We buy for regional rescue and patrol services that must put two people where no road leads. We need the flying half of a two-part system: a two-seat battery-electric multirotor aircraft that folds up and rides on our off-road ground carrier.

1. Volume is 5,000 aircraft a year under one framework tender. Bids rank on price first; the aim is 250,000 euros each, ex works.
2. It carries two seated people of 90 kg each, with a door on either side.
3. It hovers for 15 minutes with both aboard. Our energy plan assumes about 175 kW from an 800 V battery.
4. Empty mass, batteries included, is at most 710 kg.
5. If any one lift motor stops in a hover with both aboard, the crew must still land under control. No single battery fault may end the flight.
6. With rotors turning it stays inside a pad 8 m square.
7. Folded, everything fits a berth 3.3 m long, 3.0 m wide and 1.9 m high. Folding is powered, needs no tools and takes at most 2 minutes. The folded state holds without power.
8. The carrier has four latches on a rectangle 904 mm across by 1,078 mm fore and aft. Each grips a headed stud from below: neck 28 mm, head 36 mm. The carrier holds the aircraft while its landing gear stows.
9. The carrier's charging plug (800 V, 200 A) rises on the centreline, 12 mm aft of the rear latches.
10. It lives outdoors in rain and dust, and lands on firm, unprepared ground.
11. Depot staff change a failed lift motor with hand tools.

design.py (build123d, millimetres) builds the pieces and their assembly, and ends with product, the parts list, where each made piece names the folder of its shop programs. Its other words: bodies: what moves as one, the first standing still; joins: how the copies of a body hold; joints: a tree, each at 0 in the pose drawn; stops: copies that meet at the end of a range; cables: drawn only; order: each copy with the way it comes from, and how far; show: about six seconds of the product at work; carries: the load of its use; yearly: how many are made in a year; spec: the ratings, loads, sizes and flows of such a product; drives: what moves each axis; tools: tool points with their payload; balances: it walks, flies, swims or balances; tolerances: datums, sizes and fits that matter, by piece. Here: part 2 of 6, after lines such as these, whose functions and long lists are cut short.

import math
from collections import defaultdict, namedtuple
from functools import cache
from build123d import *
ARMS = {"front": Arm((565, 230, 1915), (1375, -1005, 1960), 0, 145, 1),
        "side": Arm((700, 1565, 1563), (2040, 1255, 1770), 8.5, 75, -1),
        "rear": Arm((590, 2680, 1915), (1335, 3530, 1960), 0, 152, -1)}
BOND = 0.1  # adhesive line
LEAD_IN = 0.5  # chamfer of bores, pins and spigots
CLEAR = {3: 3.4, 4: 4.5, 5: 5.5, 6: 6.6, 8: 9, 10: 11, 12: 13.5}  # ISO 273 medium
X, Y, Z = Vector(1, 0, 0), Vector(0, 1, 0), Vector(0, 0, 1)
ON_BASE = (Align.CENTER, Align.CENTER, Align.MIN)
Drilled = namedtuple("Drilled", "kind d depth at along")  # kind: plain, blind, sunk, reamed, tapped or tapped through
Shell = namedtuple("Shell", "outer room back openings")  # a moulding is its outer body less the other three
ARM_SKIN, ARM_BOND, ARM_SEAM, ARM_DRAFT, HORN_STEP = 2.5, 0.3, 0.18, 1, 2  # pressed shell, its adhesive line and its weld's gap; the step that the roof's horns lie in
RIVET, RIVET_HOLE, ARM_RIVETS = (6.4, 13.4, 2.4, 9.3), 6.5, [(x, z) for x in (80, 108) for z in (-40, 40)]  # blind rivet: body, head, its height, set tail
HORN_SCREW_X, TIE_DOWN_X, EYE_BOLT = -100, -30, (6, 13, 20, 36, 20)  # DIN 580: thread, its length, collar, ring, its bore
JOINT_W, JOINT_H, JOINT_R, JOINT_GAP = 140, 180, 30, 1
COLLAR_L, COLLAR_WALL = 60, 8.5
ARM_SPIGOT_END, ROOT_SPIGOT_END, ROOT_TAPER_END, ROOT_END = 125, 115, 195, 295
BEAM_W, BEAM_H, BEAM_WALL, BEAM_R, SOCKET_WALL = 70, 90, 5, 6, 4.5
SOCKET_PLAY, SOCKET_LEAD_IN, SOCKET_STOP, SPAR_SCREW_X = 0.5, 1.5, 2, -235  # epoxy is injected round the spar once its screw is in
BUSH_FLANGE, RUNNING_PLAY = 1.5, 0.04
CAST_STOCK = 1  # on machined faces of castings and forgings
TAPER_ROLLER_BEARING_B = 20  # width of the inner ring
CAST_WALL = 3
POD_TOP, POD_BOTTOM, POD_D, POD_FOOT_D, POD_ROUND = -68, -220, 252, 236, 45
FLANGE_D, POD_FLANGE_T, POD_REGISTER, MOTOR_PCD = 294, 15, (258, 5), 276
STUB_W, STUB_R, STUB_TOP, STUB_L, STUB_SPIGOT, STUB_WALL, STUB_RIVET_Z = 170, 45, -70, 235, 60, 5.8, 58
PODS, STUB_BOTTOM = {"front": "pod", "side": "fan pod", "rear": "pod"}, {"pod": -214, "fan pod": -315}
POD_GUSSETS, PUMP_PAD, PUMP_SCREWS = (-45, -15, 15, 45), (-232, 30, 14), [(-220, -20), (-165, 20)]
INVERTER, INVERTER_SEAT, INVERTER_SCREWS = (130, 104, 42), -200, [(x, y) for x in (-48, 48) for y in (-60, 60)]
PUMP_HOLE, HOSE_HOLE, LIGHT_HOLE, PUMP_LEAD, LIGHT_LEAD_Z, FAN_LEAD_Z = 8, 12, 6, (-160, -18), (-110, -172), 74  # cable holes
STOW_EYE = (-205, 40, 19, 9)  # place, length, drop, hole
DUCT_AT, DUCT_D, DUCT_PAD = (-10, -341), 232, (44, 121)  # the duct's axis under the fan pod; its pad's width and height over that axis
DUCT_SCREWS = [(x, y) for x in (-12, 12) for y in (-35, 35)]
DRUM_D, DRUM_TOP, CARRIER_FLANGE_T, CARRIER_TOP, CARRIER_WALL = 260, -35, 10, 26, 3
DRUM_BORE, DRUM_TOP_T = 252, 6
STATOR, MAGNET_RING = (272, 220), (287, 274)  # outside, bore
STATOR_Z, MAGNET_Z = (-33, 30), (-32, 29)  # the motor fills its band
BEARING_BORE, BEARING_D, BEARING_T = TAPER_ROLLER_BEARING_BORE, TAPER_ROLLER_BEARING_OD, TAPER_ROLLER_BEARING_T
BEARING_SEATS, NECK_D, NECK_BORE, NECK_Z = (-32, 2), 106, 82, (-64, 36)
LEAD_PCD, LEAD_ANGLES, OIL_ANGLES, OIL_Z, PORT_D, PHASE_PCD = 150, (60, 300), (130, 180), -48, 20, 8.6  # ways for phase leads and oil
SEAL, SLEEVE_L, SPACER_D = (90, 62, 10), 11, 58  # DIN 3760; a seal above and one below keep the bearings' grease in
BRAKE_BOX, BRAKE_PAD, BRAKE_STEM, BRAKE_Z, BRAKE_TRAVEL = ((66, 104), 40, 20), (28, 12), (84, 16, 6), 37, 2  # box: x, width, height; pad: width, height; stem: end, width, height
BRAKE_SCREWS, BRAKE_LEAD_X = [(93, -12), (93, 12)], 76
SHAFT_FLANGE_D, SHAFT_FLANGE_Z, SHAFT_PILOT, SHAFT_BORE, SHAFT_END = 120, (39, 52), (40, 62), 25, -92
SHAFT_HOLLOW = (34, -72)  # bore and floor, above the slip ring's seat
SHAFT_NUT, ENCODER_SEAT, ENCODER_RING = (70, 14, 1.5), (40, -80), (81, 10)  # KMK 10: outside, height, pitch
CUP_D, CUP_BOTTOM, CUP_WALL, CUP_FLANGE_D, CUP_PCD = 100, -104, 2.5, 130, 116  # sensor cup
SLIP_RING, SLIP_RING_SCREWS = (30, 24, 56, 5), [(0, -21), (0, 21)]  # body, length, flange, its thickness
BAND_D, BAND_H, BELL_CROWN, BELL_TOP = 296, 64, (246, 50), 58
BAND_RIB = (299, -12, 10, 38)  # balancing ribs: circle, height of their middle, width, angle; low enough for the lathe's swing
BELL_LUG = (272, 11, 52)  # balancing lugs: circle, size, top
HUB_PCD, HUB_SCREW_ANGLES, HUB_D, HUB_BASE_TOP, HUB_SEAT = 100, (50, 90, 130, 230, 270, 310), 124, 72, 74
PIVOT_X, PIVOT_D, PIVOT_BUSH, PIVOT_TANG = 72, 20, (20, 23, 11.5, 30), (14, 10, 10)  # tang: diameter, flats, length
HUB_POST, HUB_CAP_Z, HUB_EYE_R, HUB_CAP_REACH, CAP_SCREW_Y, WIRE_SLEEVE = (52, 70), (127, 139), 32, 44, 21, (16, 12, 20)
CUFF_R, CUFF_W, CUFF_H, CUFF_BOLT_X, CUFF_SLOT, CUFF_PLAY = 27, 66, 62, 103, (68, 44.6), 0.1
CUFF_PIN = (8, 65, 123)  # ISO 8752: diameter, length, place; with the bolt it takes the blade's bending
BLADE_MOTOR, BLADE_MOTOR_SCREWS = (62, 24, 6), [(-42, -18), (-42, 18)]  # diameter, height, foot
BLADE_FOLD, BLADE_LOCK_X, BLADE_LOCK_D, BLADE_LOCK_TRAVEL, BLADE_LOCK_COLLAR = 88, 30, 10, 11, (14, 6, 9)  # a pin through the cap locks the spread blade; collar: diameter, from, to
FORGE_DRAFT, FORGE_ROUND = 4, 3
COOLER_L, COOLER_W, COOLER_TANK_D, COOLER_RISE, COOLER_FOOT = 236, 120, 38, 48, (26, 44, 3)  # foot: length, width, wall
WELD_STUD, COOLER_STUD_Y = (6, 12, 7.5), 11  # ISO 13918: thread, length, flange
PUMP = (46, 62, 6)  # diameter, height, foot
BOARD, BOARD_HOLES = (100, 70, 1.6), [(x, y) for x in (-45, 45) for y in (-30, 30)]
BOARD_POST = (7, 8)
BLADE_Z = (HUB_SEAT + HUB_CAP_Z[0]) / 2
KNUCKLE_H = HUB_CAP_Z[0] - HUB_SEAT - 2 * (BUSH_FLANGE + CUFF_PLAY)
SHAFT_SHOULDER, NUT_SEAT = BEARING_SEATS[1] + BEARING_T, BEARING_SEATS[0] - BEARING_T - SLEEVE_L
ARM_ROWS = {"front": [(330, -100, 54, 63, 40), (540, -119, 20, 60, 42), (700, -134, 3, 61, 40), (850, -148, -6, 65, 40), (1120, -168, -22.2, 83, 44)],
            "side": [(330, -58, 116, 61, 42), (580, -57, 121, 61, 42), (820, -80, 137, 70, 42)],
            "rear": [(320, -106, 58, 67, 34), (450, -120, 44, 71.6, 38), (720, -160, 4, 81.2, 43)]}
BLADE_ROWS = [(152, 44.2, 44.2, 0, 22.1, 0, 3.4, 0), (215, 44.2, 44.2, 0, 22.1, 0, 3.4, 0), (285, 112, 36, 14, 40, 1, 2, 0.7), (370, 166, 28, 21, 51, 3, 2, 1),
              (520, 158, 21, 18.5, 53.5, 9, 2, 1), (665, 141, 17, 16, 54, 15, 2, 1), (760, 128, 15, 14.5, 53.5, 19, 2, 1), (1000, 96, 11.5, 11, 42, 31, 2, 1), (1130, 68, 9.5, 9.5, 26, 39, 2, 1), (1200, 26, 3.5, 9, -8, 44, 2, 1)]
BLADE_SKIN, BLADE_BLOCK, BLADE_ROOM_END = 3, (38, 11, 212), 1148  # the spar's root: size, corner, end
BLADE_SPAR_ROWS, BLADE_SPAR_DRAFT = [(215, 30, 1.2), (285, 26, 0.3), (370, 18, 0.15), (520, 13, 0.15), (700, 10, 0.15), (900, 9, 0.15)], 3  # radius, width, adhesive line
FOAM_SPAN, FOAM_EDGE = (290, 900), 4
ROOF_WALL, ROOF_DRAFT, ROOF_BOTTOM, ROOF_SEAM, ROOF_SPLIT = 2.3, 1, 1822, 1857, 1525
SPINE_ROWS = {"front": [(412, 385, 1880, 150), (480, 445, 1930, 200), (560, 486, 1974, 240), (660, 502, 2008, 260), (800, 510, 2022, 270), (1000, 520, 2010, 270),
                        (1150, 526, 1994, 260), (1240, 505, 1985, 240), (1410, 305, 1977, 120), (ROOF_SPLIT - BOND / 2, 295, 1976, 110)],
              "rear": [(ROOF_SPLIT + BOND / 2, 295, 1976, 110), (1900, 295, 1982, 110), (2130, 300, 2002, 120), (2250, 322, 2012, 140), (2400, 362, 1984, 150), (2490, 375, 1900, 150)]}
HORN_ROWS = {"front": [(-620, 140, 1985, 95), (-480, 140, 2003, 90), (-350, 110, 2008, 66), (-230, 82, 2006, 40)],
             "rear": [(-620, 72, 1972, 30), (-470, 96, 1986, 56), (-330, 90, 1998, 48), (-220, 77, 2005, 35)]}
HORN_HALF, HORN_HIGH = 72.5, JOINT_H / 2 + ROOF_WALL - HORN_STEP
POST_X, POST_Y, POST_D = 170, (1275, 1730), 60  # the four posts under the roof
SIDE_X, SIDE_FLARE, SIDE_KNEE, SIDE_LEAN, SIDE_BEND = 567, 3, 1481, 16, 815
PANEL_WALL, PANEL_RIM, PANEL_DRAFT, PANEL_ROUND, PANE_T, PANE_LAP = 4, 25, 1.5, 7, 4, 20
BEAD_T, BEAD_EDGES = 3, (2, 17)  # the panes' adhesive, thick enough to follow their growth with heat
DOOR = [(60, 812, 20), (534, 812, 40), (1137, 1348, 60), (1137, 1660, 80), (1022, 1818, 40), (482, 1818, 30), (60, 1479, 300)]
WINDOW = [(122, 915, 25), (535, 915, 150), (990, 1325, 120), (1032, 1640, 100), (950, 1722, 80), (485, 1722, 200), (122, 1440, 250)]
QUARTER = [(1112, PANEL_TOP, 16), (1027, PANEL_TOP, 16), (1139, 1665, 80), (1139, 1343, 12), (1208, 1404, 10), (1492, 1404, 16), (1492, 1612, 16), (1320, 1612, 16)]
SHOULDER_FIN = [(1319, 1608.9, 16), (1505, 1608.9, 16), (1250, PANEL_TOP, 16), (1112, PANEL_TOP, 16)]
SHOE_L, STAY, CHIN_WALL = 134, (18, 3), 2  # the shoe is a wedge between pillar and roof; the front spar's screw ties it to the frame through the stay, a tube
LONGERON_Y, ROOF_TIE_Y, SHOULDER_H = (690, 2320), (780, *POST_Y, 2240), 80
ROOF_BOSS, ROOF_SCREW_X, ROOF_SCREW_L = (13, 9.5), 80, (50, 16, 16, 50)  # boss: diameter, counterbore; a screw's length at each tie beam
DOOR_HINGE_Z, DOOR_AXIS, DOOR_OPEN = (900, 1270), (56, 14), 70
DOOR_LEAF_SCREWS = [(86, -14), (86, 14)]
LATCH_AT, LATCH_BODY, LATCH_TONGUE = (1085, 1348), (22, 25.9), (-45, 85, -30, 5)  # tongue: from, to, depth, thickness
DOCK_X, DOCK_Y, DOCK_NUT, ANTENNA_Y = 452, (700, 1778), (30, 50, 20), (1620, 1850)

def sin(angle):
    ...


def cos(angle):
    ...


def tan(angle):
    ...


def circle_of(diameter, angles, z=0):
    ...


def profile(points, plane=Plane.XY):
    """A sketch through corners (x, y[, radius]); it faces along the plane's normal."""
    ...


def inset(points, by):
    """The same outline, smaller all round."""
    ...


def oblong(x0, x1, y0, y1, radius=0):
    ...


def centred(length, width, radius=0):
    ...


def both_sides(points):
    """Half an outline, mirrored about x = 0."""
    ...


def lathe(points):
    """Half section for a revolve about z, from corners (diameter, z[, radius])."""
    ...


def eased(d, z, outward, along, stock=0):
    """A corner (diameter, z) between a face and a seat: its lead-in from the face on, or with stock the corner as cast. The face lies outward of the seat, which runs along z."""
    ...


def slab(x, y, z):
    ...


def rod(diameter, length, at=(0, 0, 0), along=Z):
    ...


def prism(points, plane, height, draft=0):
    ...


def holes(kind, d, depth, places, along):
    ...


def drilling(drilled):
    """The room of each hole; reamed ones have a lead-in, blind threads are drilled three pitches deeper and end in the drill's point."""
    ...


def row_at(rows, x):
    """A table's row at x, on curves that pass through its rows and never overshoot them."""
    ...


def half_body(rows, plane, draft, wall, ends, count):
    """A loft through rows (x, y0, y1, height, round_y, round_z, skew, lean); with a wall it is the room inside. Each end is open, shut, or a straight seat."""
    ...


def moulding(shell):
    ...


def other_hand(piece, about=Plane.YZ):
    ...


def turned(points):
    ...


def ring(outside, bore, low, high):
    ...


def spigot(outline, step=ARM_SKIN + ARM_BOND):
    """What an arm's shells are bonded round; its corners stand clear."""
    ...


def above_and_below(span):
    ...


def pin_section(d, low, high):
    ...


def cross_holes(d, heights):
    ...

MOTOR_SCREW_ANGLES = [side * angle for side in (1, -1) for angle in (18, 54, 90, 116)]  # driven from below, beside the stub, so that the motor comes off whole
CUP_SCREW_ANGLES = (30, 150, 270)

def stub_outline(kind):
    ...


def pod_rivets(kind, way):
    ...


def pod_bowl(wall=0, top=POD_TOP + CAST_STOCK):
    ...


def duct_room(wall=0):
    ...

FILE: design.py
def stub_room(kind):
    with BuildPart() as room:
        extrude(profile(spigot(stub_outline(kind), STUB_WALL), Plane.YZ.offset(-STUB_L - STUB_SPIGOT - 60)), STUB_L + STUB_SPIGOT)
        add(pod_bowl(), mode=Mode.SUBTRACT)
        add(slab((PUMP_PAD[0], 0), (-PUMP_PAD[1], PUMP_PAD[1]), (POD_TOP - PUMP_PAD[2], POD_TOP)), mode=Mode.SUBTRACT)
        add(rod(FLANGE_D, POD_FLANGE_T, (0, 0, POD_TOP), -Z), mode=Mode.SUBTRACT)
        if kind == "fan pod":
            add(duct_room(CAST_WALL), mode=Mode.SUBTRACT)
    return room.part


def pod_port():
    """Cable way from the stub into the bowl."""
    return prism(oblong(-35, 35, -175, -110, 15), Plane.YZ.offset(-POD_D / 2 - 5), 30)


@cache
def pod_casting(kind):
    under = POD_TOP - POD_FLANGE_T
    with BuildPart() as pod:
        extrude(profile(stub_outline(kind), Plane.YZ.offset(-STUB_L)), STUB_L - 45)
        if kind == "fan pod":
            add(duct_room(), mode=Mode.SUBTRACT)
        else:
            x, length, drop, eye = STOW_EYE
            with BuildSketch(Plane.XZ):
                with Locations((x, STUB_BOTTOM[kind])):
                    RectangleRounded(length, 2 * drop, eye)
                with Locations((x, STUB_BOTTOM[kind] - drop / 2)):
                    Circle(eye / 2, mode=Mode.SUBTRACT)
            extrude(amount=4, both=True)
        extrude(profile(spigot(stub_outline(kind)), Plane.YZ.offset(-STUB_L)), -STUB_SPIGOT)
        add(pod_bowl())
        add(rod(FLANGE_D, POD_FLANGE_T + CAST_STOCK, (0, 0, under)))
        add(slab((PUMP_PAD[0], 0), (-PUMP_PAD[1], PUMP_PAD[1]), (STUB_TOP - 3, POD_TOP + CAST_STOCK)))
        for x in POD_GUSSETS:
            reach = math.sqrt((FLANGE_D / 2 - 3) ** 2 - x * x)
            extrude(profile(both_sides([(reach - 28, under - 50), (reach, under)]), Plane.YZ.offset(x)), 2, both=True)
        add(pod_bowl(CAST_WALL), mode=Mode.SUBTRACT)
        add(stub_room(kind), mode=Mode.SUBTRACT)
        add(pod_port(), mode=Mode.SUBTRACT)
        add([rod(14, INVERTER_SEAT - POD_BOTTOM - 2, (x, y, POD_BOTTOM + 2)) for x, y in INVERTER_SCREWS])
    return pod.part


POD_HOLES = (holes("plain", CLEAR[8], POD_FLANGE_T, circle_of(MOTOR_PCD, MOTOR_SCREW_ANGLES, POD_TOP), -Z)
             + holes("tapped through", 6, PUMP_PAD[2], [(x, y, POD_TOP) for x, y in PUMP_SCREWS], -Z) + holes("plain", PUMP_HOLE, PUMP_PAD[2], [(*PUMP_LEAD, POD_TOP)], -Z))
LIGHT_HOLES = holes("plain", LIGHT_HOLE, 12, [(POD_D / 2, 0, z) for z in LIGHT_LEAD_Z], -X)
POD_DRAINS = holes("plain", CLEAR[6], CAST_WALL, [(x, y, POD_BOTTOM) for x in (-36, 55) for y in (-42, 42)], Z)
POD_FLOOR_HOLES = {"pod": holes("tapped", 5, 12, [(x, y, INVERTER_SEAT) for x, y in INVERTER_SCREWS], -Z) + POD_DRAINS + LIGHT_HOLES[:1]}
POD_FLOOR_HOLES["fan pod"] = (POD_FLOOR_HOLES["pod"] + holes("plain", CLEAR[6], CAST_WALL, [(DUCT_AT[0] + x, y, POD_BOTTOM) for x, y in DUCT_SCREWS], Z)
                              + holes("plain", HOSE_HOLE, 2 * CAST_WALL, [(DUCT_AT[0], y, POD_BOTTOM) for y in (-FAN_LEAD_Z, FAN_LEAD_Z)], Z) + LIGHT_HOLES[1:])


def pod(kind):
    with BuildPart() as mount:
        add(pod_casting(kind))
        split(bisect_by=Plane.XY.offset(POD_TOP), keep=Keep.BOTTOM)
        add(drilling(holes("reamed", *POD_REGISTER, [(0, 0, POD_TOP)], -Z) + POD_HOLES + POD_FLOOR_HOLES[kind] + pod_rivets(kind, 1) + pod_rivets(kind, -1)), mode=Mode.SUBTRACT)
    return mount.part


def make_pod():
    return pod("pod")


def make_fan_pod():
    return pod("fan pod")


CARRIER_SPIGOT, STATOR_SEAT = (POD_REGISTER[0] - 0.1, POD_TOP - POD_REGISTER[1] + 1), STATOR[1] - BOND
RING_SEAT = BEARING_D - 0.04  # the middle of P7


def carrier_section(stock=0):
    """Flange, drum, stator seat and bearing neck."""
    s, wall, flange = stock, CARRIER_WALL, POD_TOP + CARRIER_FLANGE_T
    seat, ledge = STATOR_SEAT, DRUM_TOP - DRUM_TOP_T
    spigot = [(CARRIER_SPIGOT[0] + 2 * s, CARRIER_SPIGOT[1])] if s else eased(*CARRIER_SPIGOT, -1, 1)
    crown = [(seat + 2 * s, CARRIER_TOP)] if s else eased(seat, CARRIER_TOP, -1, -1)[::-1]
    return [*spigot, (CARRIER_SPIGOT[0] + 2 * s, POD_TOP - s), (FLANGE_D + 2 * s, POD_TOP - s), (FLANGE_D + 2 * s, flange), (DRUM_D, flange), (DRUM_D, DRUM_TOP, 3),
            (seat + 10, DRUM_TOP, 1), (seat + 10, STATOR_Z[0] + s), (seat + 2 * s, STATOR_Z[0] + s), *crown, (NECK_D, CARRIER_TOP, 3), (NECK_D, NECK_Z[1] + s),
            *eased(RING_SEAT, NECK_Z[1], 1, -1, s), (RING_SEAT - 2 * s, BEARING_SEATS[1] + s), (NECK_BORE, BEARING_SEATS[1] + s), (NECK_BORE, BEARING_SEATS[0] - s),
            (RING_SEAT - 2 * s, BEARING_SEATS[0] - s), *eased(RING_SEAT, NECK_Z[0], 1, 1, s)[::-1], (NECK_D - 4, NECK_Z[0] - s), (NECK_D - 4, CARRIER_TOP - wall, 3),
            (seat - 2 * wall, CARRIER_TOP - wall, 3), (seat - 2 * wall, ledge, 3), (DRUM_BORE, ledge, 3), (DRUM_BORE, CARRIER_SPIGOT[1])]


def carrier_body(stock=0):
    with BuildPart() as carrier:
        revolve(lathe(carrier_section(stock)), Axis.Z)
        rib = [(NECK_D / 2 - 4, NECK_Z[0] + 12), (STATOR[1] / 2 - 2, STATOR_Z[0]), (STATOR[1] / 2 - 2, CARRIER_TOP - 2), (NECK_D / 2 - 4, CARRIER_TOP - 2)]
        for angle in range(30, 360, 60):
            extrude(profile(rib, Plane.XZ.rotated((0, 0, angle))), CAST_WALL / 2, both=True)
        add([tapered(16, CARRIER_TOP - 2, NECK_Z[0] - stock, at[:2], 1.3) for at in circle_of(CUP_PCD, CUP_SCREW_ANGLES)])  # each is gated on its wide end
    return carrier.part


CARRIER_HOLES = (holes("tapped through", 8, CARRIER_FLANGE_T, circle_of(MOTOR_PCD, MOTOR_SCREW_ANGLES, POD_TOP), Z)
                 + holes("tapped", 5, 12, circle_of(CUP_PCD, CUP_SCREW_ANGLES, NECK_Z[0]), Z))
CARRIER_PORTS = (holes("plain", PORT_D, CARRIER_WALL, circle_of(LEAD_PCD, LEAD_ANGLES + OIL_ANGLES, CARRIER_TOP), -Z)
                 + holes("plain", CLEAR[6], CARRIER_WALL, [(x, y, CARRIER_TOP) for x, y in BRAKE_SCREWS], -Z) + holes("plain", LIGHT_HOLE, CARRIER_WALL, [(BRAKE_LEAD_X, 0, CARRIER_TOP)], -Z)
                 + [Drilled("plain", HOSE_HOLE, 11, Vector(at), -Vector(*at[:2]).normalized()) for at in circle_of(DRUM_D, OIL_ANGLES, OIL_Z)])


def make_stator_carrier():
    with BuildPart() as carrier:
        add(carrier_body())
        add(drilling(CARRIER_HOLES + CARRIER_PORTS), mode=Mode.SUBTRACT)
    return carrier.part


def make_lift_motor_stator():
    with BuildPart() as stator:
        with BuildSketch(Plane.XY.offset(STATOR_Z[0])):
            Circle(STATOR[0] / 2)
            Circle(STATOR[1] / 2, mode=Mode.SUBTRACT)
            with PolarLocations(STATOR[0] / 2, 36):
                Rectangle(24, 2.5, mode=Mode.SUBTRACT)
        extrude(amount=STATOR_Z[1] - STATOR_Z[0])
        chamfer(stator.edges().filter_by(GeomType.CIRCLE).group_by(SortBy.RADIUS)[0], LEAD_IN)
    return stator.part


def make_lift_motor_rotor():
    return turned(oblong(MAGNET_RING[1], MAGNET_RING[0], *MAGNET_Z, LEAD_IN))


BELL_SEAT = MAGNET_RING[0] + 0.1


def bell_section(stock=0):
    s, half, under = stock, BAND_H / 2, SHAFT_FLANGE_Z[1]
    return [*eased(BELL_SEAT, -half, 1, 1, s)[::-1], (BAND_D, -half - s), (BAND_D, half), (BAND_D - 10, half), (*BELL_CROWN, 10), (HUB_D + 16, BELL_CROWN[1] + 4, 2), (HUB_D + 8, BELL_TOP), (HUB_D + 8, BELL_TOP + s),
            (SHAFT_PILOT[0] - 2 * s, BELL_TOP + s), *eased(SHAFT_PILOT[0], under, 1, 1, s)[::-1], (HUB_D + 4, under - s), (HUB_D + 4, BELL_CROWN[1]), (BELL_CROWN[0] - 2, BELL_CROWN[1] - 4, 6),
            (BELL_SEAT - 9, half - 2), (BELL_SEAT - 9, MAGNET_Z[1] - s), (BELL_SEAT - 2 * s, MAGNET_Z[1] - s)]


def bell_body(stock=0):
    with BuildPart() as bell:
        revolve(lathe(list(dict.fromkeys(bell_section(stock)))), Axis.Z)
        add([rod(BELL_LUG[1], BELL_LUG[2] - BAND_H / 2, at) for at in circle_of(BELL_LUG[0], [a + d for a in range(0, 360, 60) for d in (-6, 6)], BAND_H / 2)])
        crest, z, width, angle = BAND_RIB
        for start in (-angle / 2, 180 - angle / 2):
            revolve(lathe(oblong(BAND_D - 6, crest, z - width / 2, z + width / 2)).rotate(Axis.Z, start), Axis.Z, angle)
    return bell.part


BELL_HOLES = holes("plain", CLEAR[8], BELL_TOP - SHAFT_FLANGE_Z[1], circle_of(HUB_PCD, HUB_SCREW_ANGLES, BELL_TOP), -Z)


def make_motor_bell():
    with BuildPart() as bell:
        add(bell_body())
        add(drilling(BELL_HOLES), mode=Mode.SUBTRACT)
    return bell.part


SHAFT_SEAT, SHAFT_SPIGOT, SHAFT_TAIL = BEARING_BORE + 0.017, SHAFT_PILOT[0] - 0.03, ENCODER_SEAT[0] - 0.03  # the seat is ground to m6
SHAFT_STEM = [(SHAFT_TAIL - 2, SHAFT_END), (SHAFT_TAIL, SHAFT_END + 1), (SHAFT_TAIL, ENCODER_SEAT[1]), (BEARING_BORE - 3, ENCODER_SEAT[1]), (SHAFT_SEAT, ENCODER_SEAT[1] + 1.5),
              (SHAFT_SEAT, SHAFT_SHOULDER), (SEAL[1] - 2, SHAFT_SHOULDER), (SEAL[1], SHAFT_SHOULDER + 2), (SEAL[1], SHAFT_FLANGE_Z[0] - 1.5), (SEAL[1] + 3, SHAFT_FLANGE_Z[0]), (SHAFT_FLANGE_D, SHAFT_FLANGE_Z[0])]
SHAFT_HEAD = [(SHAFT_FLANGE_D, SHAFT_FLANGE_Z[1]), (SHAFT_SPIGOT, SHAFT_FLANGE_Z[1]), (SHAFT_SPIGOT, SHAFT_PILOT[1] - 1), (SHAFT_SPIGOT - 2, SHAFT_PILOT[1])]
SHAFT_HOLES = holes("tapped through", 8, SHAFT_FLANGE_Z[1] - SHAFT_FLANGE_Z[0], circle_of(HUB_PCD, HUB_SCREW_ANGLES, SHAFT_FLANGE_Z[1]), -Z)


def make_rotor_shaft():
    with BuildPart() as shaft:
        revolve(lathe([(SHAFT_BORE, SHAFT_END), *SHAFT_STEM, *SHAFT_HEAD, (SHAFT_HOLLOW[0], SHAFT_PILOT[1]), SHAFT_HOLLOW, (SHAFT_BORE, SHAFT_HOLLOW[1])]), Axis.Z)
        add(drilling(SHAFT_HOLES), mode=Mode.SUBTRACT)
    return shaft.part


def make_shaft_seal():
    outside, bore, high = SEAL
    return turned([(outside - 4, 0), (outside, 0), (outside, high), (bore + 2, high), (bore, 4), (bore, 2), (bore + 5, 2), (bore + 7, high - 2), (outside - 4, high - 2)])


SLEEVE_BORE = BEARING_BORE + 0.06
SEAL_SLEEVE = [(SEAL[1] - 2, 0), (SEAL[1], 2), (SEAL[1], SLEEVE_L), (SLEEVE_BORE, SLEEVE_L), (SLEEVE_BORE, 0)]
SPACER_L = BEARING_SEATS[1] - BEARING_SEATS[0] + 2 * (BEARING_T - TAPER_ROLLER_BEARING_B)


def make_seal_sleeve():
    return turned(SEAL_SLEEVE)


def make_bearing_spacer():
    """Ground to its pair of bearings, so that the tight nut gives their preload."""
    return ring(SPACER_D, SLEEVE_BORE, 0, SPACER_L)


BRAKE_THREADS = holes("tapped", 6, 10, [(x, y, CARRIER_TOP) for x, y in BRAKE_SCREWS], Z)


def brake_stem(play=0):
    end, width, high = BRAKE_STEM
    return slab((BRAKE_BOX[0][0] - 1, end), (-width / 2 - play, width / 2 + play), (BRAKE_Z - play, BRAKE_Z + high + play))


def make_rotor_brake_case():
    length, width, high = BRAKE_BOX
    with BuildPart() as case:
        extrude(profile(oblong(*length, -width / 2, width / 2, 4), Plane.XY.offset(CARRIER_TOP)), high)
        add([brake_stem(0.05), rod(LIGHT_HOLE + 1, 1, (BRAKE_LEAD_X, 0, CARRIER_TOP)), *drilling(BRAKE_THREADS)], mode=Mode.SUBTRACT)
    return case.part


def make_rotor_brake_pad():
    """It presses on the rim of the shaft's flange."""
    width, high = BRAKE_PAD
    with BuildPart() as pad:
        with BuildSketch(Plane.XY.offset(BRAKE_Z)):
            add(profile(oblong(SHAFT_FLANGE_D / 2 - 1, BRAKE_BOX[0][0], -width / 2, width / 2)))
            with Locations((BRAKE_TRAVEL, 0)):
                Circle(SHAFT_FLANGE_D / 2, mode=Mode.SUBTRACT)
        extrude(amount=high)
        add(brake_stem())
    return pad.part


def make_shaft_nut():
    with BuildPart() as nut:
        with BuildSketch():
            Circle(SHAFT_NUT[0] / 2)
            Circle(BEARING_BORE / 2, mode=Mode.SUBTRACT)
            with PolarLocations(SHAFT_NUT[0] / 2, 4):
                Rectangle(5, 6, mode=Mode.SUBTRACT)
        extrude(amount=SHAFT_NUT[1])
    return nut.part


def make_encoder_ring():
    return turned(oblong(ENCODER_SEAT[0], ENCODER_RING[0], ENCODER_SEAT[1] - ENCODER_RING[1], ENCODER_SEAT[1], LEAD_IN))


def make_encoder_reader():
    with BuildPart() as reader:
        extrude(profile(oblong(24, 42, -14, 14, 3), Plane.XY.offset(CUP_BOTTOM + CUP_WALL)), ENCODER_SEAT[1] - ENCODER_RING[1] - 1 - CUP_BOTTOM - CUP_WALL)
    return reader.part


def sensor_cup_shell():
    top, foot = NECK_Z[0], CUP_D - 3
    outer = turned([(0, CUP_BOTTOM), (foot, CUP_BOTTOM, 4), (CUP_D, top - CUP_WALL, 1.5), (CUP_FLANGE_D, top - CUP_WALL), (CUP_FLANGE_D, top), (0, top)])
    room = turned([(0, CUP_BOTTOM + CUP_WALL), (foot - 2 * CUP_WALL, CUP_BOTTOM + CUP_WALL, 1.5), (CUP_D - 2 * CUP_WALL, top), (0, top)])
    floor = [(31, (0, 0)), (7, (33, 22)), *[(CLEAR[4], at) for at in SLIP_RING_SCREWS]]
    return Shell(outer, room, None, [*[rod(d, CUP_WALL, (*at, CUP_BOTTOM)) for d, at in floor], *[rod(CLEAR[5], CUP_WALL, at, -Z) for at in circle_of(CUP_PCD, CUP_SCREW_ANGLES, top)]])


def make_sensor_cup():
    return moulding(sensor_cup_shell())


SLIP_RING_THREADS = holes("tapped through", 4, SLIP_RING[3], [(x, y, CUP_BOTTOM) for x, y in SLIP_RING_SCREWS], -Z)


def make_slip_ring_stator():
    body, length, flange, thick = SLIP_RING
    with BuildPart() as case:
        add([rod(body, length, (0, 0, CUP_BOTTOM), -Z), rod(flange, thick, (0, 0, CUP_BOTTOM), -Z)])
        add([rod(16.1, length - 3, (0, 0, CUP_BOTTOM), -Z), *drilling(SLIP_RING_THREADS)], mode=Mode.SUBTRACT)
    return case.part


def make_slip_ring_rotor():
    low, plug = CUP_BOTTOM - SLIP_RING[1] + 4, SHAFT_BORE - 0.1
    return turned([(0, low), (16, low), (16, SHAFT_END - 2), (30, SHAFT_END - 2), (30, SHAFT_END), (plug, SHAFT_END), (plug, SHAFT_END + 14), (0, SHAFT_END + 14)])


INVERTER_FOOT = 6
BOARD_SEAT = INVERTER_SEAT + INVERTER[2] + BOARD_POST[1]
INVERTER_THREADS = holes("tapped", 3, 8, [(x, y, BOARD_SEAT) for x, y in BOARD_HOLES], -Z)


def make_inverter_power_stage():
    with BuildPart() as stage:
        extrude(profile(centred(*INVERTER[:2], 8), Plane.XY.offset(INVERTER_SEAT)), INVERTER[2])
        with BuildSketch(Plane.XY.offset(INVERTER_SEAT)):
            RectangleRounded(INVERTER[0] - 16, INVERTER[1] + 32, 8)
            with Locations(*INVERTER_SCREWS):
                Circle(CLEAR[5] / 2, mode=Mode.SUBTRACT)
        extrude(amount=INVERTER_FOOT)
        add([rod(*BOARD_POST, (x, y, BOARD_SEAT), -Z) for x, y in BOARD_HOLES])
        add(drilling(INVERTER_THREADS), mode=Mode.SUBTRACT)
    return stage.part


def circuit_board():
    with BuildPart() as board:
        with BuildSketch():
            Rectangle(*BOARD[:2])
            with Locations(*BOARD_HOLES):
                Circle(3.2 / 2, mode=Mode.SUBTRACT)
        extrude(amount=BOARD[2])
    return board.part


def make_motor_controller_board():
    return circuit_board()


PUMP_X = (PUMP_SCREWS[0][0] + PUMP_SCREWS[1][0]) / 2


def make_oil_pump():
    d, high, foot = PUMP
    with BuildPart() as pump:
        with BuildSketch(Plane.XY.offset(POD_TOP)):
            SlotCenterPoint((PUMP_X, 0), PUMP_SCREWS[1], 18)
            with Locations(*PUMP_SCREWS):
                Circle(CLEAR[6] / 2, mode=Mode.SUBTRACT)
        extrude(amount=foot)
        add(rod(d, high, (PUMP_X, 0, POD_TOP)))
        fillet(pump.edges().group_by(Axis.Z)[-1], 6)
        add([rod(18, 44, (PUMP_X, 0, POD_TOP + high - 16), -X), rod(24, 40, (PUMP_X, 0, POD_TOP + 24), X)])
    return pump.part


COOLER_THREADS = [h for way in (1, -1) for h in holes("tapped", 6, 15, [(x, way * COOLER_W / 2, COOLER_RISE) for x in (-COOLER_L / 2, COOLER_L / 2)], Y * -way)]


def make_oil_cooler():
    with BuildPart() as cooler:
        with BuildSketch(Plane.XY.offset(COOLER_RISE)):
            Rectangle(COOLER_L, COOLER_W - 4)
            with GridLocations(1, 12, 1, 9):
                Rectangle(COOLER_L - COOLER_TANK_D - 6, 4, mode=Mode.SUBTRACT)
        extrude(amount=COOLER_TANK_D / 2 - 3, both=True)
        add([rod(COOLER_TANK_D, COOLER_W, (x, -COOLER_W / 2, COOLER_RISE), Y) for x in (-COOLER_L / 2, COOLER_L / 2)])
        add(drilling(COOLER_THREADS), mode=Mode.SUBTRACT)
    return cooler.part


def cooler_bracket_line():
    """Corners of the bracket's outer face; it is bent at a radius of its thickness."""
    _, foot, wall = COOLER_FOOT
    return both_sides([(COOLER_W / 2 + wall, COOLER_RISE + 12), (COOLER_W / 2 + wall, 14, 2 * wall), (foot / 2, 0, 2 * wall)])


def cooler_bracket_section():
    outer = cooler_bracket_line()
    return [*outer, *[(x, y if r else outer[0][1], r) for x, y, r in inset(outer, COOLER_FOOT[2])[::-1]]]


COOLER_BRACKET_HOLES = [h for way in (1, -1) for h in holes("plain", CLEAR[6], COOLER_FOOT[2], [(0, way * (COOLER_W / 2 + COOLER_FOOT[2]), COOLER_RISE)], Y * -way)]
COOLER_FOOT_HOLES = holes("plain", WELD_STUD[2] + 0.5, COOLER_FOOT[2], [(0, y, 0) for y in (-COOLER_STUD_Y, COOLER_STUD_Y)], Z)


def make_cooler_bracket():
    with BuildPart() as bracket:
        extrude(profile(cooler_bracket_section(), Plane.YZ), COOLER_FOOT[0] / 2, both=True)
        add(drilling(COOLER_BRACKET_HOLES + COOLER_FOOT_HOLES), mode=Mode.SUBTRACT)
    return bracket.part


# ======== Folding hub


def hub_outline():
    """A disc with an eye at each end."""
    end, waist = PIVOT_X + HUB_EYE_R, HUB_D / 2
    return both_sides([(38, -waist, 45), (62, -HUB_EYE_R, 15), (end, -HUB_EYE_R, HUB_EYE_R - 1), (end, HUB_EYE_R, HUB_EYE_R - 1), (62, HUB_EYE_R, 15), (38, waist, 45)])


def hub_forging():
    with BuildPart() as hub:
        extrude(profile(hub_outline(), Plane.XY.offset(BELL_TOP - CAST_STOCK)), HUB_BASE_TOP - BELL_TOP + CAST_STOCK, taper=FORGE_DRAFT)
        fillet(hub.edges().group_by(Axis.Z)[-1], FORGE_ROUND)
        extrude(profile(centred(*HUB_POST, 20), Plane.XY.offset(HUB_BASE_TOP)), HUB_CAP_Z[0] + CAST_STOCK - HUB_BASE_TOP, taper=FORGE_DRAFT - 1)
        fillet([e for e in hub.edges().filter_by_position(Axis.Z, HUB_BASE_TOP - 0.01, HUB_BASE_TOP + 0.01) if e.center().length < math.hypot(HUB_BASE_TOP, 42)], FORGE_ROUND)
        with Locations(*[(x, 0, HUB_BASE_TOP) for x in (-PIVOT_X, PIVOT_X)]):
            Cone(21, 18, HUB_SEAT + CAST_STOCK - HUB_BASE_TOP, align=ON_BASE)
    return hub.part


HUB_SCREW_SEAT = HUB_BASE_TOP - 7
HUB_PILOT = holes("reamed", SHAFT_PILOT[0], SHAFT_PILOT[1] + 1 - BELL_TOP, [(0, 0, BELL_TOP)], Z)
HUB_HOLES = (holes("reamed", PIVOT_BUSH[1], HUB_SEAT - BELL_TOP, [(x, 0, HUB_SEAT) for x in (-PIVOT_X, PIVOT_X)], -Z)
             + holes("reamed", WIRE_SLEEVE[0], HUB_CAP_Z[0] - SHAFT_PILOT[1], [(0, 0, HUB_CAP_Z[0])], -Z)
             + holes("tapped", 10, 21, [(0, y, HUB_CAP_Z[0]) for y in (-CAP_SCREW_Y, CAP_SCREW_Y)], -Z)
             + holes("sunk", 15, HUB_BASE_TOP - HUB_SCREW_SEAT, circle_of(HUB_PCD, HUB_SCREW_ANGLES, HUB_BASE_TOP), -Z)
             + holes("plain", CLEAR[8], HUB_SCREW_SEAT - BELL_TOP, circle_of(HUB_PCD, HUB_SCREW_ANGLES, HUB_SCREW_SEAT), -Z))

def make_hub():
    with BuildPart() as hub:
        add(hub_forging())
        split(bisect_by=Plane.XY.offset(BELL_TOP))
        split(bisect_by=Plane.XY.offset(HUB_CAP_Z[0]), keep=Keep.BOTTOM)
        add([rod(50, 5, (x, 0, HUB_SEAT)) for x in (-PIVOT_X, PIVOT_X)], mode=Mode.SUBTRACT)
        add(drilling(HUB_PILOT), mode=Mode.SUBTRACT)
        add(drilling(HUB_HOLES), mode=Mode.SUBTRACT)
    return hub.part


def hub_cap_forging():
    with BuildPart() as cap:
        extrude(profile(centred(2 * (PIVOT_X + HUB_CAP_REACH), 2 * HUB_EYE_R + 2, HUB_EYE_R), Plane.XY.offset(HUB_CAP_Z[0] - CAST_STOCK)), HUB_CAP_Z[1] - HUB_CAP_Z[0] + 2 * CAST_STOCK, taper=FORGE_DRAFT)
        fillet(cap.edges().group_by(Axis.Z)[-1], FORGE_ROUND)
    return cap.part


HUB_CAP_HOLES = [h for kind, d, spots in (("reamed", PIVOT_BUSH[1], [(-PIVOT_X, 0), (PIVOT_X, 0)]), ("reamed", WIRE_SLEEVE[0], [(0, 0)]), ("plain", CLEAR[10], [(0, -CAP_SCREW_Y), (0, CAP_SCREW_Y)]),
                                          ("reamed", BLADE_LOCK_D, [(way * (PIVOT_X + BLADE_LOCK_X), 0) for way in (1, -1)]),
                                          ("tapped through", 5, [(way * (PIVOT_X + x), y) for way in (1, -1) for x, y in BLADE_MOTOR_SCREWS]))
                 for h in holes(kind, d, HUB_CAP_Z[1] - HUB_CAP_Z[0], [(x, y, HUB_CAP_Z[0]) for x, y in spots], Z)]


def make_hub_cap():
    with BuildPart() as cap:
        add(hub_cap_forging())
        split(bisect_by=Plane.XY.offset(HUB_CAP_Z[0]))
        split(bisect_by=Plane.XY.offset(HUB_CAP_Z[1]), keep=Keep.BOTTOM)
        add(drilling(HUB_CAP_HOLES), mode=Mode.SUBTRACT)
    return cap.part


def make_dowel_sleeve():
    return ring(WIRE_SLEEVE[0] + 0.02, WIRE_SLEEVE[1], -WIRE_SLEEVE[2] / 2, WIRE_SLEEVE[2] / 2)  # n6


def cuff_forging():
    knuckle, fork, nose = KNUCKLE_H / 2 + CAST_STOCK + tan(FORGE_DRAFT) * CUFF_R, CUFF_H / 2 + 1, CUFF_BOLT_X + CUFF_H / 2
    side = [(-CUFF_R - 5, -knuckle), (46, -knuckle, 10), (62, -fork, 20), (nose, -fork, fork - 2), (nose, fork, fork - 2), (62, fork, 20), (46, knuckle, 10), (-CUFF_R - 5, knuckle)]
    plan = [(-CUFF_R, CUFF_R, CUFF_R), (34, CUFF_R, 10), (56, CUFF_W / 2 + 2), (nose + 5, CUFF_W / 2 + 2)]
    with BuildPart() as cuff:
        extrude(profile(side, Plane.XZ), CUFF_W / 2, taper=FORGE_DRAFT)
        mirror(about=Plane.XZ)
        extrude(profile([*plan, *[(p[0], -p[1], *p[2:]) for p in plan[::-1]]]), CUFF_H, both=True, mode=Mode.INTERSECT)
    return cuff.part


CUFF_BORES = [Drilled("reamed", d, KNUCKLE_H, Vector(x, 0, KNUCKLE_H / 2), -Z) for d, x in ((PIVOT_D, 0), (BLADE_LOCK_D, BLADE_LOCK_X))]
CUFF_HOLES = holes("plain", 12.2, CUFF_W, [(CUFF_BOLT_X, CUFF_W / 2, 0)], -Y) + holes("plain", CUFF_PIN[0], CUFF_W, [(CUFF_PIN[2], CUFF_W / 2, 0)], -Y) + cross_holes(2 * CUFF_R, [0])
CUFF_FACED, CUFF_SLOT_R = HUB_CAP_REACH + 2, 11


def make_blade_cuff():
    with BuildPart() as cuff:
        add(cuff_forging())
        add([slab((-CUFF_W, CUFF_FACED), (-CUFF_W, CUFF_W), span) for span in above_and_below((KNUCKLE_H / 2, CUFF_H))], mode=Mode.SUBTRACT)
        extrude(profile(oblong(CUFF_SLOT[0], 2 * CUFF_BOLT_X, -CUFF_SLOT[1] / 2, CUFF_SLOT[1] / 2, CUFF_SLOT_R)), CUFF_H, both=True, mode=Mode.SUBTRACT)
        for drilled in (CUFF_BORES, CUFF_HOLES):
            add(drilling(drilled), mode=Mode.SUBTRACT)
    return cuff.part


def make_spring_pin():
    d, length, _ = CUFF_PIN
    with BuildPart() as pin:
        Cylinder(d / 2, length)
        Hole(d / 2 - 1.5)
        Box(d, 0.6, length, align=(Align.MIN, Align.CENTER, Align.CENTER), mode=Mode.SUBTRACT)
    return pin.part


PIVOT_TOP = HUB_CAP_Z[1] - BLADE_Z
TANG_FOOT = PIVOT_TOP - 0.5
BLADE_PIN = [*pin_section(PIVOT_D - RUNNING_PLAY, 1 - PIVOT_TOP, PIVOT_TOP - 1)[:-1], (PIVOT_TANG[0], PIVOT_TOP - 1), *pin_section(PIVOT_TANG[0], 0, PIVOT_TOP + PIVOT_TANG[2])[3:]]
BLADE_PIN_HOLES = cross_holes(PIVOT_D, [0])


def make_blade_pin():
    with BuildPart() as pin:
        revolve(lathe(BLADE_PIN), Axis.Z)
        add([slab((-PIVOT_D, PIVOT_D), span, (TANG_FOOT, 2 * PIVOT_TOP)) for span in above_and_below((PIVOT_TANG[1] / 2, PIVOT_D))], mode=Mode.SUBTRACT)
        add(drilling(BLADE_PIN_HOLES), mode=Mode.SUBTRACT)
    return pin.part


def make_blade_actuator_case():
    (d, high, foot), (collar, low, top) = BLADE_MOTOR, BLADE_LOCK_COLLAR
    with BuildPart() as case:
        Cylinder(d / 2, high, align=ON_BASE)
        chamfer(case.edges().group_by(Axis.Z)[-1], 3)
        extrude(profile(oblong(-50, 0, -25, 25, 7)), foot)
        extrude(profile(oblong(-56, 0, -11, 11, 5)), high - 4)
        extrude(profile(oblong(0, BLADE_LOCK_X + 11, -11, 11, 10)), high - 1)
        add([rod(26.1, high - 6), *[rod(CLEAR[5], foot, (x, y, 0)) for x, y in BLADE_MOTOR_SCREWS]], mode=Mode.SUBTRACT)
        add([rod(BLADE_LOCK_D + 0.1, low, (BLADE_LOCK_X, 0, 0)), rod(collar + 0.1, top + BLADE_LOCK_TRAVEL - low, (BLADE_LOCK_X, 0, low))], mode=Mode.SUBTRACT)
    return case.part


def make_blade_actuator_pin():
    (collar, low, top), tip = BLADE_LOCK_COLLAR, HUB_CAP_Z[0] - HUB_CAP_Z[1] - BLADE_LOCK_TRAVEL
    return turned([*pin_section(BLADE_LOCK_D - RUNNING_PLAY, tip, top)[:3], (BLADE_LOCK_D - RUNNING_PLAY, low), (collar, low), (collar, top), (0, top)])


def make_blade_actuator_output():
    with BuildPart() as output:
        add(rod(26, BLADE_MOTOR[1] - 6.6, (0, 0, 0.5)))
        with BuildSketch():
            Circle(PIVOT_TANG[0] / 2 + 0.025)
            Rectangle(PIVOT_D, PIVOT_TANG[1] + 0.05, mode=Mode.INTERSECT)
        extrude(amount=PIVOT_TANG[2], mode=Mode.SUBTRACT)
    return output.part


# ======== Arms


def arm_length(kind):
    return math.dist(ARMS[kind].joint[:2], ARMS[kind].motor[:2])


def arm_frame(kind, side=1):
    """Origin in the joint face, x level toward the motor, z up."""
    (x0, y0, z0), (x1, y1, _) = ARMS[kind].joint, ARMS[kind].motor
    return Location((side * x0, y0, z0), (0, 0, math.degrees(math.atan2(y1 - y0, side * (x1 - x0)))))


def arm_rows(kind):
    arm, end = ARMS[kind], arm_length(kind) - STUB_L
    lift, half = arm.motor[2] - arm.joint[2], JOINT_H / 2 * cos(arm.dihedral)
    root = [(x * cos(arm.dihedral), x * sin(arm.dihedral) - half, x * sin(arm.dihedral) + half, JOINT_W / 2, JOINT_R, -tan(arm.dihedral)) for x in (COLLAR_L + BOND, ARM_SPIGOT_END + 20)]
    tip = [(x, lift + STUB_BOTTOM[PODS[kind]], lift + STUB_TOP, STUB_W / 2, STUB_R, 0) for x in (end - STUB_SPIGOT - 15, end - BOND)]
    return [(*r[:5], r[4], r[5], 0) for r in (*root, *[(*r, 0) for r in ARM_ROWS[kind]], *tip)]


def arm_rivets(kind, way):
    """The holes at the joint and those at the pod, in the left (way 1) or right shell."""
    arm = ARMS[kind]
    at_joint = [Vector(x, way * JOINT_W / 2, z).rotate(Axis.Y, -arm.dihedral) for x, z in ARM_RIVETS]
    at_pod = [hole.at + Vector(arm_length(kind), 0, arm.motor[2] - arm.joint[2]) for hole in pod_rivets(PODS[kind], way)]
    return at_joint, at_pod


@cache
def arm_shell(kind):
    """The half on the right of the arm, seen from the body."""
    outer, room = (half_body(arm_rows(kind), Plane.XZ, ARM_DRAFT, wall, ("seat", "seat"), 27) for wall in (0, ARM_SKIN))
    return Shell(outer, room, slab((0, arm_length(kind)), (-ARM_SEAM / 2, 1), (-STUB_L, STUB_L)), [rod(RIVET_HOLE, 2 * ARM_SKIN, at - Y, Y) for places in arm_rivets(kind, -1) for at in places])


def make_front_arm_right_shell():
    return moulding(arm_shell("front"))


def make_front_arm_left_shell():
    return other_hand(make_front_arm_right_shell(), Plane.XZ)


def make_side_arm_right_shell():
    return moulding(arm_shell("side"))


def make_side_arm_left_shell():
    return other_hand(make_side_arm_right_shell(), Plane.XZ)


def make_rear_arm_right_shell():
    return moulding(arm_shell("rear"))


def make_rear_arm_left_shell():
    return other_hand(make_rear_arm_right_shell(), Plane.XZ)


# ======== Blades: x from the rotor's axis; the anticlockwise blade leads toward +y


def blade_point(radius, angle, skin=0):
    """A section runs from the leading edge at 0 over the top; with a skin, it is that of the room inside."""
    _, chord, thick, pitch, lead, rise, square, foil = row_at(BLADE_ROWS, radius)
    fore, aft = blade_room(radius, skin) if skin else (1, -1)
    c, s = (v / (abs(cos(angle)) ** square + abs(sin(angle)) ** square) ** (1 / square) for v in (cos(angle), sin(angle)))
    u = (fore + aft) / 2 + c * (fore - aft) / 2
    depth = s * (thick / 2 - skin) * (1 + (0.4 if skin else 0.55) * foil * c) / (1 + (0.07 if skin else 0.12) * foil * foil)
    y, z = u * chord / 2, depth + 0.03 * foil * chord * (1 - u * u)
    return Vector(radius, lead + (y - chord / 2) * cos(pitch) - z * sin(pitch), rise + (y - 0.15 * foil * chord) * sin(pitch) + z * cos(pitch))


@cache
def blade_room(radius, skin):
    """The stretch of the chord that is thicker than both skins."""
    _, chord, thick, *_, square, foil = row_at(BLADE_ROWS, radius)
    roomy = [u for u in (k / 2000 for k in range(-2000, 2001))
             if abs(u) <= 1 - 2 * skin / chord and thick / 2 * (1 - abs(u) ** square) ** (1 / square) * (1 + 0.55 * foil * u) / (1 + 0.12 * foil * foil) > skin + 0.4]
    return roomy[-1], roomy[0]


def blade_stations(first=BLADE_ROWS[1][0], last=BLADE_ROWS[-1][0], count=49):
    return [first + (last - first) * k / (count - 1) for k in range(count)]


ROOM_STATIONS = blade_stations(BLADE_BLOCK[2] + BLADE_SKIN, BLADE_ROOM_END, 41)


@cache
def blade_body(skin=0):
    stations = ROOM_STATIONS if skin else blade_stations()
    sections = [Face(Wire([Edge.make_spline([blade_point(r, a, skin) for a in range(0, 360, 15)], periodic=True, parameters=list(range(25)))])) for r in stations]
    with BuildPart() as body:
        loft(sections)
        if not skin:
            extrude(sections[0], stations[0] - BLADE_ROWS[0][0], dir=-X, clean=False)
    return body.part


def beyond_seam(way):
    """All that lies beyond the upper (way 1) or the lower skin's seam, which follows the camber from edge to edge."""
    stations, sections, lift = blade_stations(), [], Z * (way * BOND / 2)
    for x, radius in [(0, stations[0]), *zip(stations, stations), (stations[-1] + 100, stations[-1])]:
        points = [blade_point(radius, a) + lift + X * (x - radius) for a in range(360)]
        aft, fore = (pick(points, key=lambda p: p.Y) for pick in (min, max))
        corners = [fore + Y, Vector(x, 300, fore.Z), Vector(x, 300, -200 * way), Vector(x, -300, -200 * way), Vector(x, -300, aft.Z), aft - Y]
        sections.append(Wire([Edge.make_bezier(aft - Y, points[90] + points[270] - (aft + fore) / 2, fore + Y), *[Edge.make_line(a, b) for a, b in zip(corners, corners[1:])]]))
    return Solid.make_loft(sections, ruled=True)


def blade_root_section():
    half, corner = BLADE_BLOCK[0] / 2, BLADE_BLOCK[1]
    return both_sides([(half * (1 - tan(BLADE_SPAR_DRAFT)), -half, corner), (half, 0), (half * (1 - tan(BLADE_SPAR_DRAFT)), half, corner)])


@cache
def blade_shell(way):
    return Shell(blade_body(), blade_body(BLADE_SKIN) + prism(inset(blade_root_section(), -BOND), Plane.YZ, ROOM_STATIONS[0]), beyond_seam(way), [])


def room_angle(radius, y, way):
    """Where the upper (way 1) or lower side of the room passes y."""
    fore, aft = 20, 160
    for _ in range(24):
        middle = (fore + aft) / 2
        fore, aft = (middle, aft) if blade_point(radius, way * middle, BLADE_SKIN + BOND).Y > y else (fore, middle)
    return middle


def blade_spar_section(radius):
    """Its upper and lower face lie on the skins, fore to aft; the drafted sides meet in two ridges."""
    _, width, bond = row_at(BLADE_SPAR_ROWS, radius)
    upper, lower = ([blade_point(radius, way * room_angle(radius, width * (2 - k) / 4, way), BLADE_SKIN + bond) for k in range(5)] for way in (1, -1))
    return upper, lower, [(upper[k] + lower[k]) / 2 + Y * (way * tan(BLADE_SPAR_DRAFT) * (upper[k] - lower[k]).Z / 2) for k, way in ((0, 1), (-1, -1))]


BLADE_SPAR_STATIONS = [radius for radius in ROOM_STATIONS if radius <= BLADE_SPAR_ROWS[-1][0]]


@cache
def blade_spar_forging():
    (size, _, end), start = BLADE_BLOCK, BLADE_ROWS[0][0] - 4
    fall = tan(BLADE_SPAR_DRAFT) * size
    sections = [Face(Wire([*[Edge.make_spline(side, parameters=list(range(5))) for side in (upper, lower)], *[Edge.make_line(side[k], ridges[k]) for side in (upper, lower) for k in (0, -1)]]))
                for upper, lower, ridges in map(blade_spar_section, BLADE_SPAR_STATIONS)]
    with BuildPart() as forging:
        extrude(profile(blade_root_section(), Plane.YZ.offset(start)), end - start)
        extrude(profile([(start, 0), (start + fall, -size), (end - fall, -size), (end, 0), (end - fall, size), (start + fall, size)], Plane.XZ), size, both=True, mode=Mode.INTERSECT)
        extrude(sections[0], 2 * BLADE_SKIN, dir=-X)
        loft(sections, clean=False)
    return forging.part


def blade_root_holes(width):
    return [Drilled("plain", hole.d, width, Vector(PIVOT_X + hole.at.X, width / 2), -Y) for hole in CUFF_HOLES[:2]]


@cache
def make_ccw_blade_spar():
    with BuildPart() as blade_spar:
        add(blade_spar_forging(), clean=False)
        add(drilling(blade_root_holes(BLADE_BLOCK[0])), mode=Mode.SUBTRACT, clean=False)
    return blade_spar.part


def make_cw_blade_spar():
    return other_hand(make_ccw_blade_spar(), Plane.XZ)


def foam_section(radius):
    """The room's section behind the spar, with a blunt trailing edge: its upper and its lower side."""
    skin = BLADE_SKIN + BOND
    _, _, thick, *_, foil = row_at(BLADE_ROWS, radius)
    aft = 180 - math.degrees(math.asin(FOAM_EDGE / (thick - 2 * skin) / (1 - 0.35 * foil)))
    fore = {way: room_angle(radius, -row_at(BLADE_SPAR_ROWS, radius)[1] / 2 - 1.5 - way / 2, way) for way in (1, -1)}
    return [[blade_point(radius, way * (fore[way] + (aft - fore[way]) * k / 12), skin) for k in range(13)] for way in (1, -1)]


def make_ccw_foam_core():
    with BuildPart() as core:
        loft([Face(Wire([Edge.make_spline(upper, parameters=list(range(13))), Edge.make_line(upper[-1], lower[-1]), Edge.make_spline(lower[::-1], parameters=list(range(13))), Edge.make_line(lower[0], upper[0])]))
              for upper, lower in map(foam_section, blade_stations(*FOAM_SPAN, 25))])
    return core.part


def make_cw_foam_core():
    return other_hand(make_ccw_foam_core(), Plane.XZ)


@cache
def blade_skin(way):
    with BuildPart() as skin:
        add(moulding(blade_shell(way)))
        add(drilling(blade_root_holes(CUFF_SLOT[1])), mode=Mode.SUBTRACT)
    return skin.part


def make_ccw_blade_upper_skin():
    return blade_skin(1)


def make_ccw_blade_lower_skin():
    return blade_skin(-1)


def make_cw_blade_upper_skin():
    return other_hand(blade_skin(1), Plane.XZ)


def make_cw_blade_lower_skin():
    return other_hand(blade_skin(-1), Plane.XZ)


# ======== Roof: a spine with a horn for each corner arm, in upper and lower shells

STAY_AT = tuple((arm_frame("front") * Pos(SPAR_SCREW_X, 0, 0)).position)[:2]


def roof_body(end, way, wall=0):
    """The front or rear roof above (way 1) or below (way -1) its seam."""
    joint_z, seam = ARMS[end].joint[2], Plane((0, 0, ROOF_SEAM), x_dir=Y, z_dir=Z * way)
    spine, last = [], len(SPINE_ROWS[end]) - 1
    for k, (y, half, top, shoulder) in enumerate(SPINE_ROWS[end]):
        height = top - ROOF_SEAM if way > 0 else ROOF_SEAM - ROOF_BOTTOM
        spine.append((y, -half, half, height, *((shoulder, height - 6) if way > 0 else (14, 14)), 0, tan(ROOF_DRAFT) * ((k == 0) - (k == last))))
    horn = []
    for x, half, top, shoulder in (*HORN_ROWS[end], *[(x, HORN_HALF, joint_z + HORN_HIGH, JOINT_R) for x in (-ROOT_SPIGOT_END - 20, -COLLAR_L - BOND)]):
        shape = (top - ROOF_SEAM, shoulder, shoulder) if way > 0 else (ROOF_SEAM - joint_z + HORN_HIGH, JOINT_R, JOINT_R)
        horn.append((x, -half, half, *shape, 0, -tan(ROOF_DRAFT)))
    with BuildPart() as body:
        add(half_body(spine, seam, ROOF_DRAFT, wall, ("shut", "open") if end == "front" else ("open", "shut"), 37))
        for side in (1, -1):
            plane = Plane(arm_frame(end, side) * Location(Plane((0, 0, ROOF_SEAM - joint_z), x_dir=X, z_dir=Z * way)))
            add(half_body(horn, plane, ROOF_DRAFT, wall, ("shut", "seat"), 15))
    return body.part


def roof_screws(end):
    """Seat and length of each screw that holds an upper shell on the tie beams."""
    return [((x, y, ROOF_BEAM_Z + BEAM_H / 2 - BEAM_WALL + length), length) for y, length in zip(ROOF_TIE_Y, ROOF_SCREW_L) if (y < ROOF_SPLIT) == (end == "front") for x in (-ROOF_SCREW_X, ROOF_SCREW_X)]


def tapered(d, low, high, at, draft=0.6):
    return Solid.make_cone(d / 2, d / 2 + abs(high - low) * tan(draft), abs(high - low), Plane((*at, low), z_dir=Z * (high - low)))


@cache
def roof_shell(end, way):
    half = POST_X + BEAM_W / 2 + BOND
    hatch = oblong(-half, half, POST_Y[0] - POST_D / 2 - BOND, POST_Y[1] + POST_D / 2 + BOND, 4)
    aerials = [rod(10, 40, (0, y, ROOF_SEAM + 100)) for y in ANTENNA_Y if end == "rear"]
    openings = aerials if way > 0 else [prism(inset(hatch, -0.15), Plane.XY.offset(ROOF_BOTTOM - 1), ROOF_WALL + 3, PANEL_DRAFT)]
    for side in (1, -1):
        openings.append(arm_frame(end, side) * rod(CLEAR[5], ROOF_WALL + 2, (HORN_SCREW_X, 0, way * (HORN_HIGH + 1)), Z * -way))
        if end == "front" and way < 0:
            openings.append(tapered(STAY[0] + BOND, ROOF_BOTTOM + 10, ROOF_BOTTOM - 1, (side * STAY_AT[0], STAY_AT[1])))
    room, foot = roof_body(end, way, ROOF_WALL), ROOF_BEAM_Z + BEAM_H / 2
    if way > 0:
        seats = [seat for seat, _ in roof_screws(end)]
        room -= [tapered(ROOF_BOSS[0], foot, foot + 80, at) - tapered(CLEAR[5], z, foot, at) for *at, z in seats]
        openings = openings + [tapered(ROOF_BOSS[1], z, z + 30, at) for *at, z in seats]
    return Shell(roof_body(end, way), room, None, openings)


def make_upper_roof_shell():
    return moulding(roof_shell("front", 1))


def make_lower_roof_shell():
    return moulding(roof_shell("front", -1))


def make_upper_tail_shell():
    return moulding(roof_shell("rear", 1))


def make_lower_tail_shell():
    return moulding(roof_shell("rear", -1))


# ======== Side panels: x aft, y up, z outward, drawn for the left side


def side_frame(side):
    return Location(Plane((side * SIDE_X, 0, 0), x_dir=(sin(SIDE_FLARE), side * cos(SIDE_FLARE), 0), z_dir=(side * cos(SIDE_FLARE), -sin(SIDE_FLARE), 0)))


def side_x(y, depth=0):
    """Half the body's width below the knee, so far under its skin."""
    return SIDE_X + y * tan(SIDE_FLARE) - depth / cos(SIDE_FLARE)


def side_curve(depth):
    return inset([(600, 0), (SIDE_KNEE, 0, SIDE_BEND), (2000, (SIDE_KNEE - 2000) * tan(SIDE_LEAN)), (2000, -400), (600, -400)], depth)


def under_side(depth):
    """All that lies more than this depth under the cabin's side."""
    return prism(side_curve(depth), Plane.YZ.offset(-100), 2100)


def under_flat(depth):
    return slab((-2000, 2000), (-2000, 2000), (-400, -depth))


def panel_shell(outline, under, deepest, openings=(), highest=0, rounded=True, thickness=PANEL_WALL):
    """A panel on a surface, with a drafted rim turned inward all round."""
    bodies = []
    for wall in (0, thickness):
        with BuildPart() as body:
            extrude(profile(inset(outline, wall), Plane.XY.offset(-deepest)), deepest + highest + 1, taper=PANEL_DRAFT)
            add(surface := under(wall), mode=Mode.INTERSECT)
            if rounded:
                skin = [f for f in body.faces() if f.normal_at().Z > 0.5]
                fillet([e for f in skin for e in f.edges() if sum(e in g.edges() for g in skin) == 1], PANEL_ROUND - wall)
        bodies.append(body.part)
    return Shell(*bodies, under(PANEL_RIM), list(openings))


def opening(outline, low, high):
    """A window that widens toward the outside."""
    flipped = [(p[0], -p[1], *p[2:]) for p in inset(outline, (low - high) * tan(PANEL_DRAFT))]
    return prism(flipped, Plane((0, 0, high), x_dir=X, z_dir=-Z), high - low, PANEL_DRAFT)


SIDE_DEPTH = (ROOF_BOTTOM - SIDE_KNEE) * tan(SIDE_LEAN) + PANEL_RIM + 2


@cache
def door_shell():
    return panel_shell(DOOR, under_side, SIDE_DEPTH)


def door_holes(side=1):
    spots = [(CLEAR[6], x, z + dz) for z in DOOR_HINGE_Z for x, dz in DOOR_LEAF_SCREWS] + [(LATCH_BODY[0] + 0.2, *LATCH_AT)]
    return [Drilled("plain", d, PANEL_WALL, Vector(side * x, z, 0), -Z) for d, x, z in spots]


@cache
def make_left_door():
    with BuildPart() as door:
        add(moulding(door_shell()))
        extrude(profile(WINDOW), -SIDE_DEPTH, mode=Mode.SUBTRACT)
        add(drilling(door_holes()), mode=Mode.SUBTRACT)
    return door.part


def make_right_door():
    return other_hand(make_left_door())


Pane = namedtuple("Pane", "outline knee radius angle")  # outline in the flat; the bend starts at the knee


def pane_arc(pane):
    return math.radians(pane.angle) * (pane.radius + PANE_T / 2)


def draped(pane, low=0, high=PANE_T):
    """A pane whose inner face lies on z = 0 up to the knee, and then bends inward; or another layer of that shape."""
    flat, arc = profile(pane.outline), pane_arc(pane)

    def bent(share):
        return Pos(0, pane.knee, -pane.radius) * Rot(-pane.angle * share, 0, 0) * Pos(0, -pane.knee - arc * share, pane.radius + low)

    def section(share):
        y = pane.knee + arc * share
        line = (flat & Edge.make_line((-2000, y), (2000, y))).edges()[0].bounding_box()
        return bent(share) * profile(oblong(line.min.X, line.max.X, 0, high - low), Plane.XZ.offset(-y))
    with BuildPart() as glass:
        extrude(bent(0) * flat.split(Plane.XZ.offset(-pane.knee), Keep.TOP), high - low)
        loft([section(k / 16) for k in range(17)])
        extrude(bent(1) * flat.split(Plane.XZ.offset(-pane.knee - arc), Keep.BOTTOM), high - low)
    return glass.part


def bead(pane, inside, low):
    with BuildPart() as adhesive:
        add(draped(pane._replace(outline=inset(pane.outline, BEAD_EDGES[0])), low, low + BEAD_T))
        add(draped(pane._replace(outline=inside), low - 1, low + BEAD_T + 1), mode=Mode.SUBTRACT)
    return adhesive.part


PANE_DEPTH = PANEL_WALL + BEAD_T + PANE_T
DOOR_PANE = Pane([(x, max(y, SIDE_KNEE + (y - SIDE_KNEE) / cos(SIDE_LEAN)), r) for x, y, r in inset(WINDOW, -PANE_LAP)], SIDE_KNEE - SIDE_BEND * tan(SIDE_LEAN / 2), SIDE_BEND - PANE_DEPTH, SIDE_LEAN)


def make_left_door_window():
    return draped(DOOR_PANE)


def make_right_door_window():
    return other_hand(make_left_door_window())


@cache
def make_left_window_bead():
    return bead(DOOR_PANE, inset(DOOR_PANE.outline, BEAD_EDGES[1]), PANE_T)


def make_right_window_bead():
    return other_hand(make_left_window_bead())


@cache
def quarter_shell():
    return panel_shell(QUARTER, under_side, SIDE_DEPTH)


def make_left_quarter_panel():
    return moulding(quarter_shell())


def make_right_quarter_panel():
    return other_hand(make_left_quarter_panel())


@cache
def fin_shell():
    return panel_shell(SHOULDER_FIN, under_side, SIDE_DEPTH)


def make_left_shoulder_fin():
    return moulding(fin_shell())


def make_right_shoulder_fin():
    return other_hand(make_left_shoulder_fin())


def louvres(x, y, diameter, slot, pitch, slope):
    """Slots that fill a circle."""
    count = int(diameter / pitch)
    offsets = [pitch * (k - (count - 1) / 2) for k in range(count)]
    return [Pos(x, y) * Rot(0, 0, slope) * Pos(0, v) * opening(centred(2 * math.sqrt(diameter ** 2 / 4 - v * v), slot, slot / 2 - 1), -PANEL_WALL - 1, 1) for v in offsets]
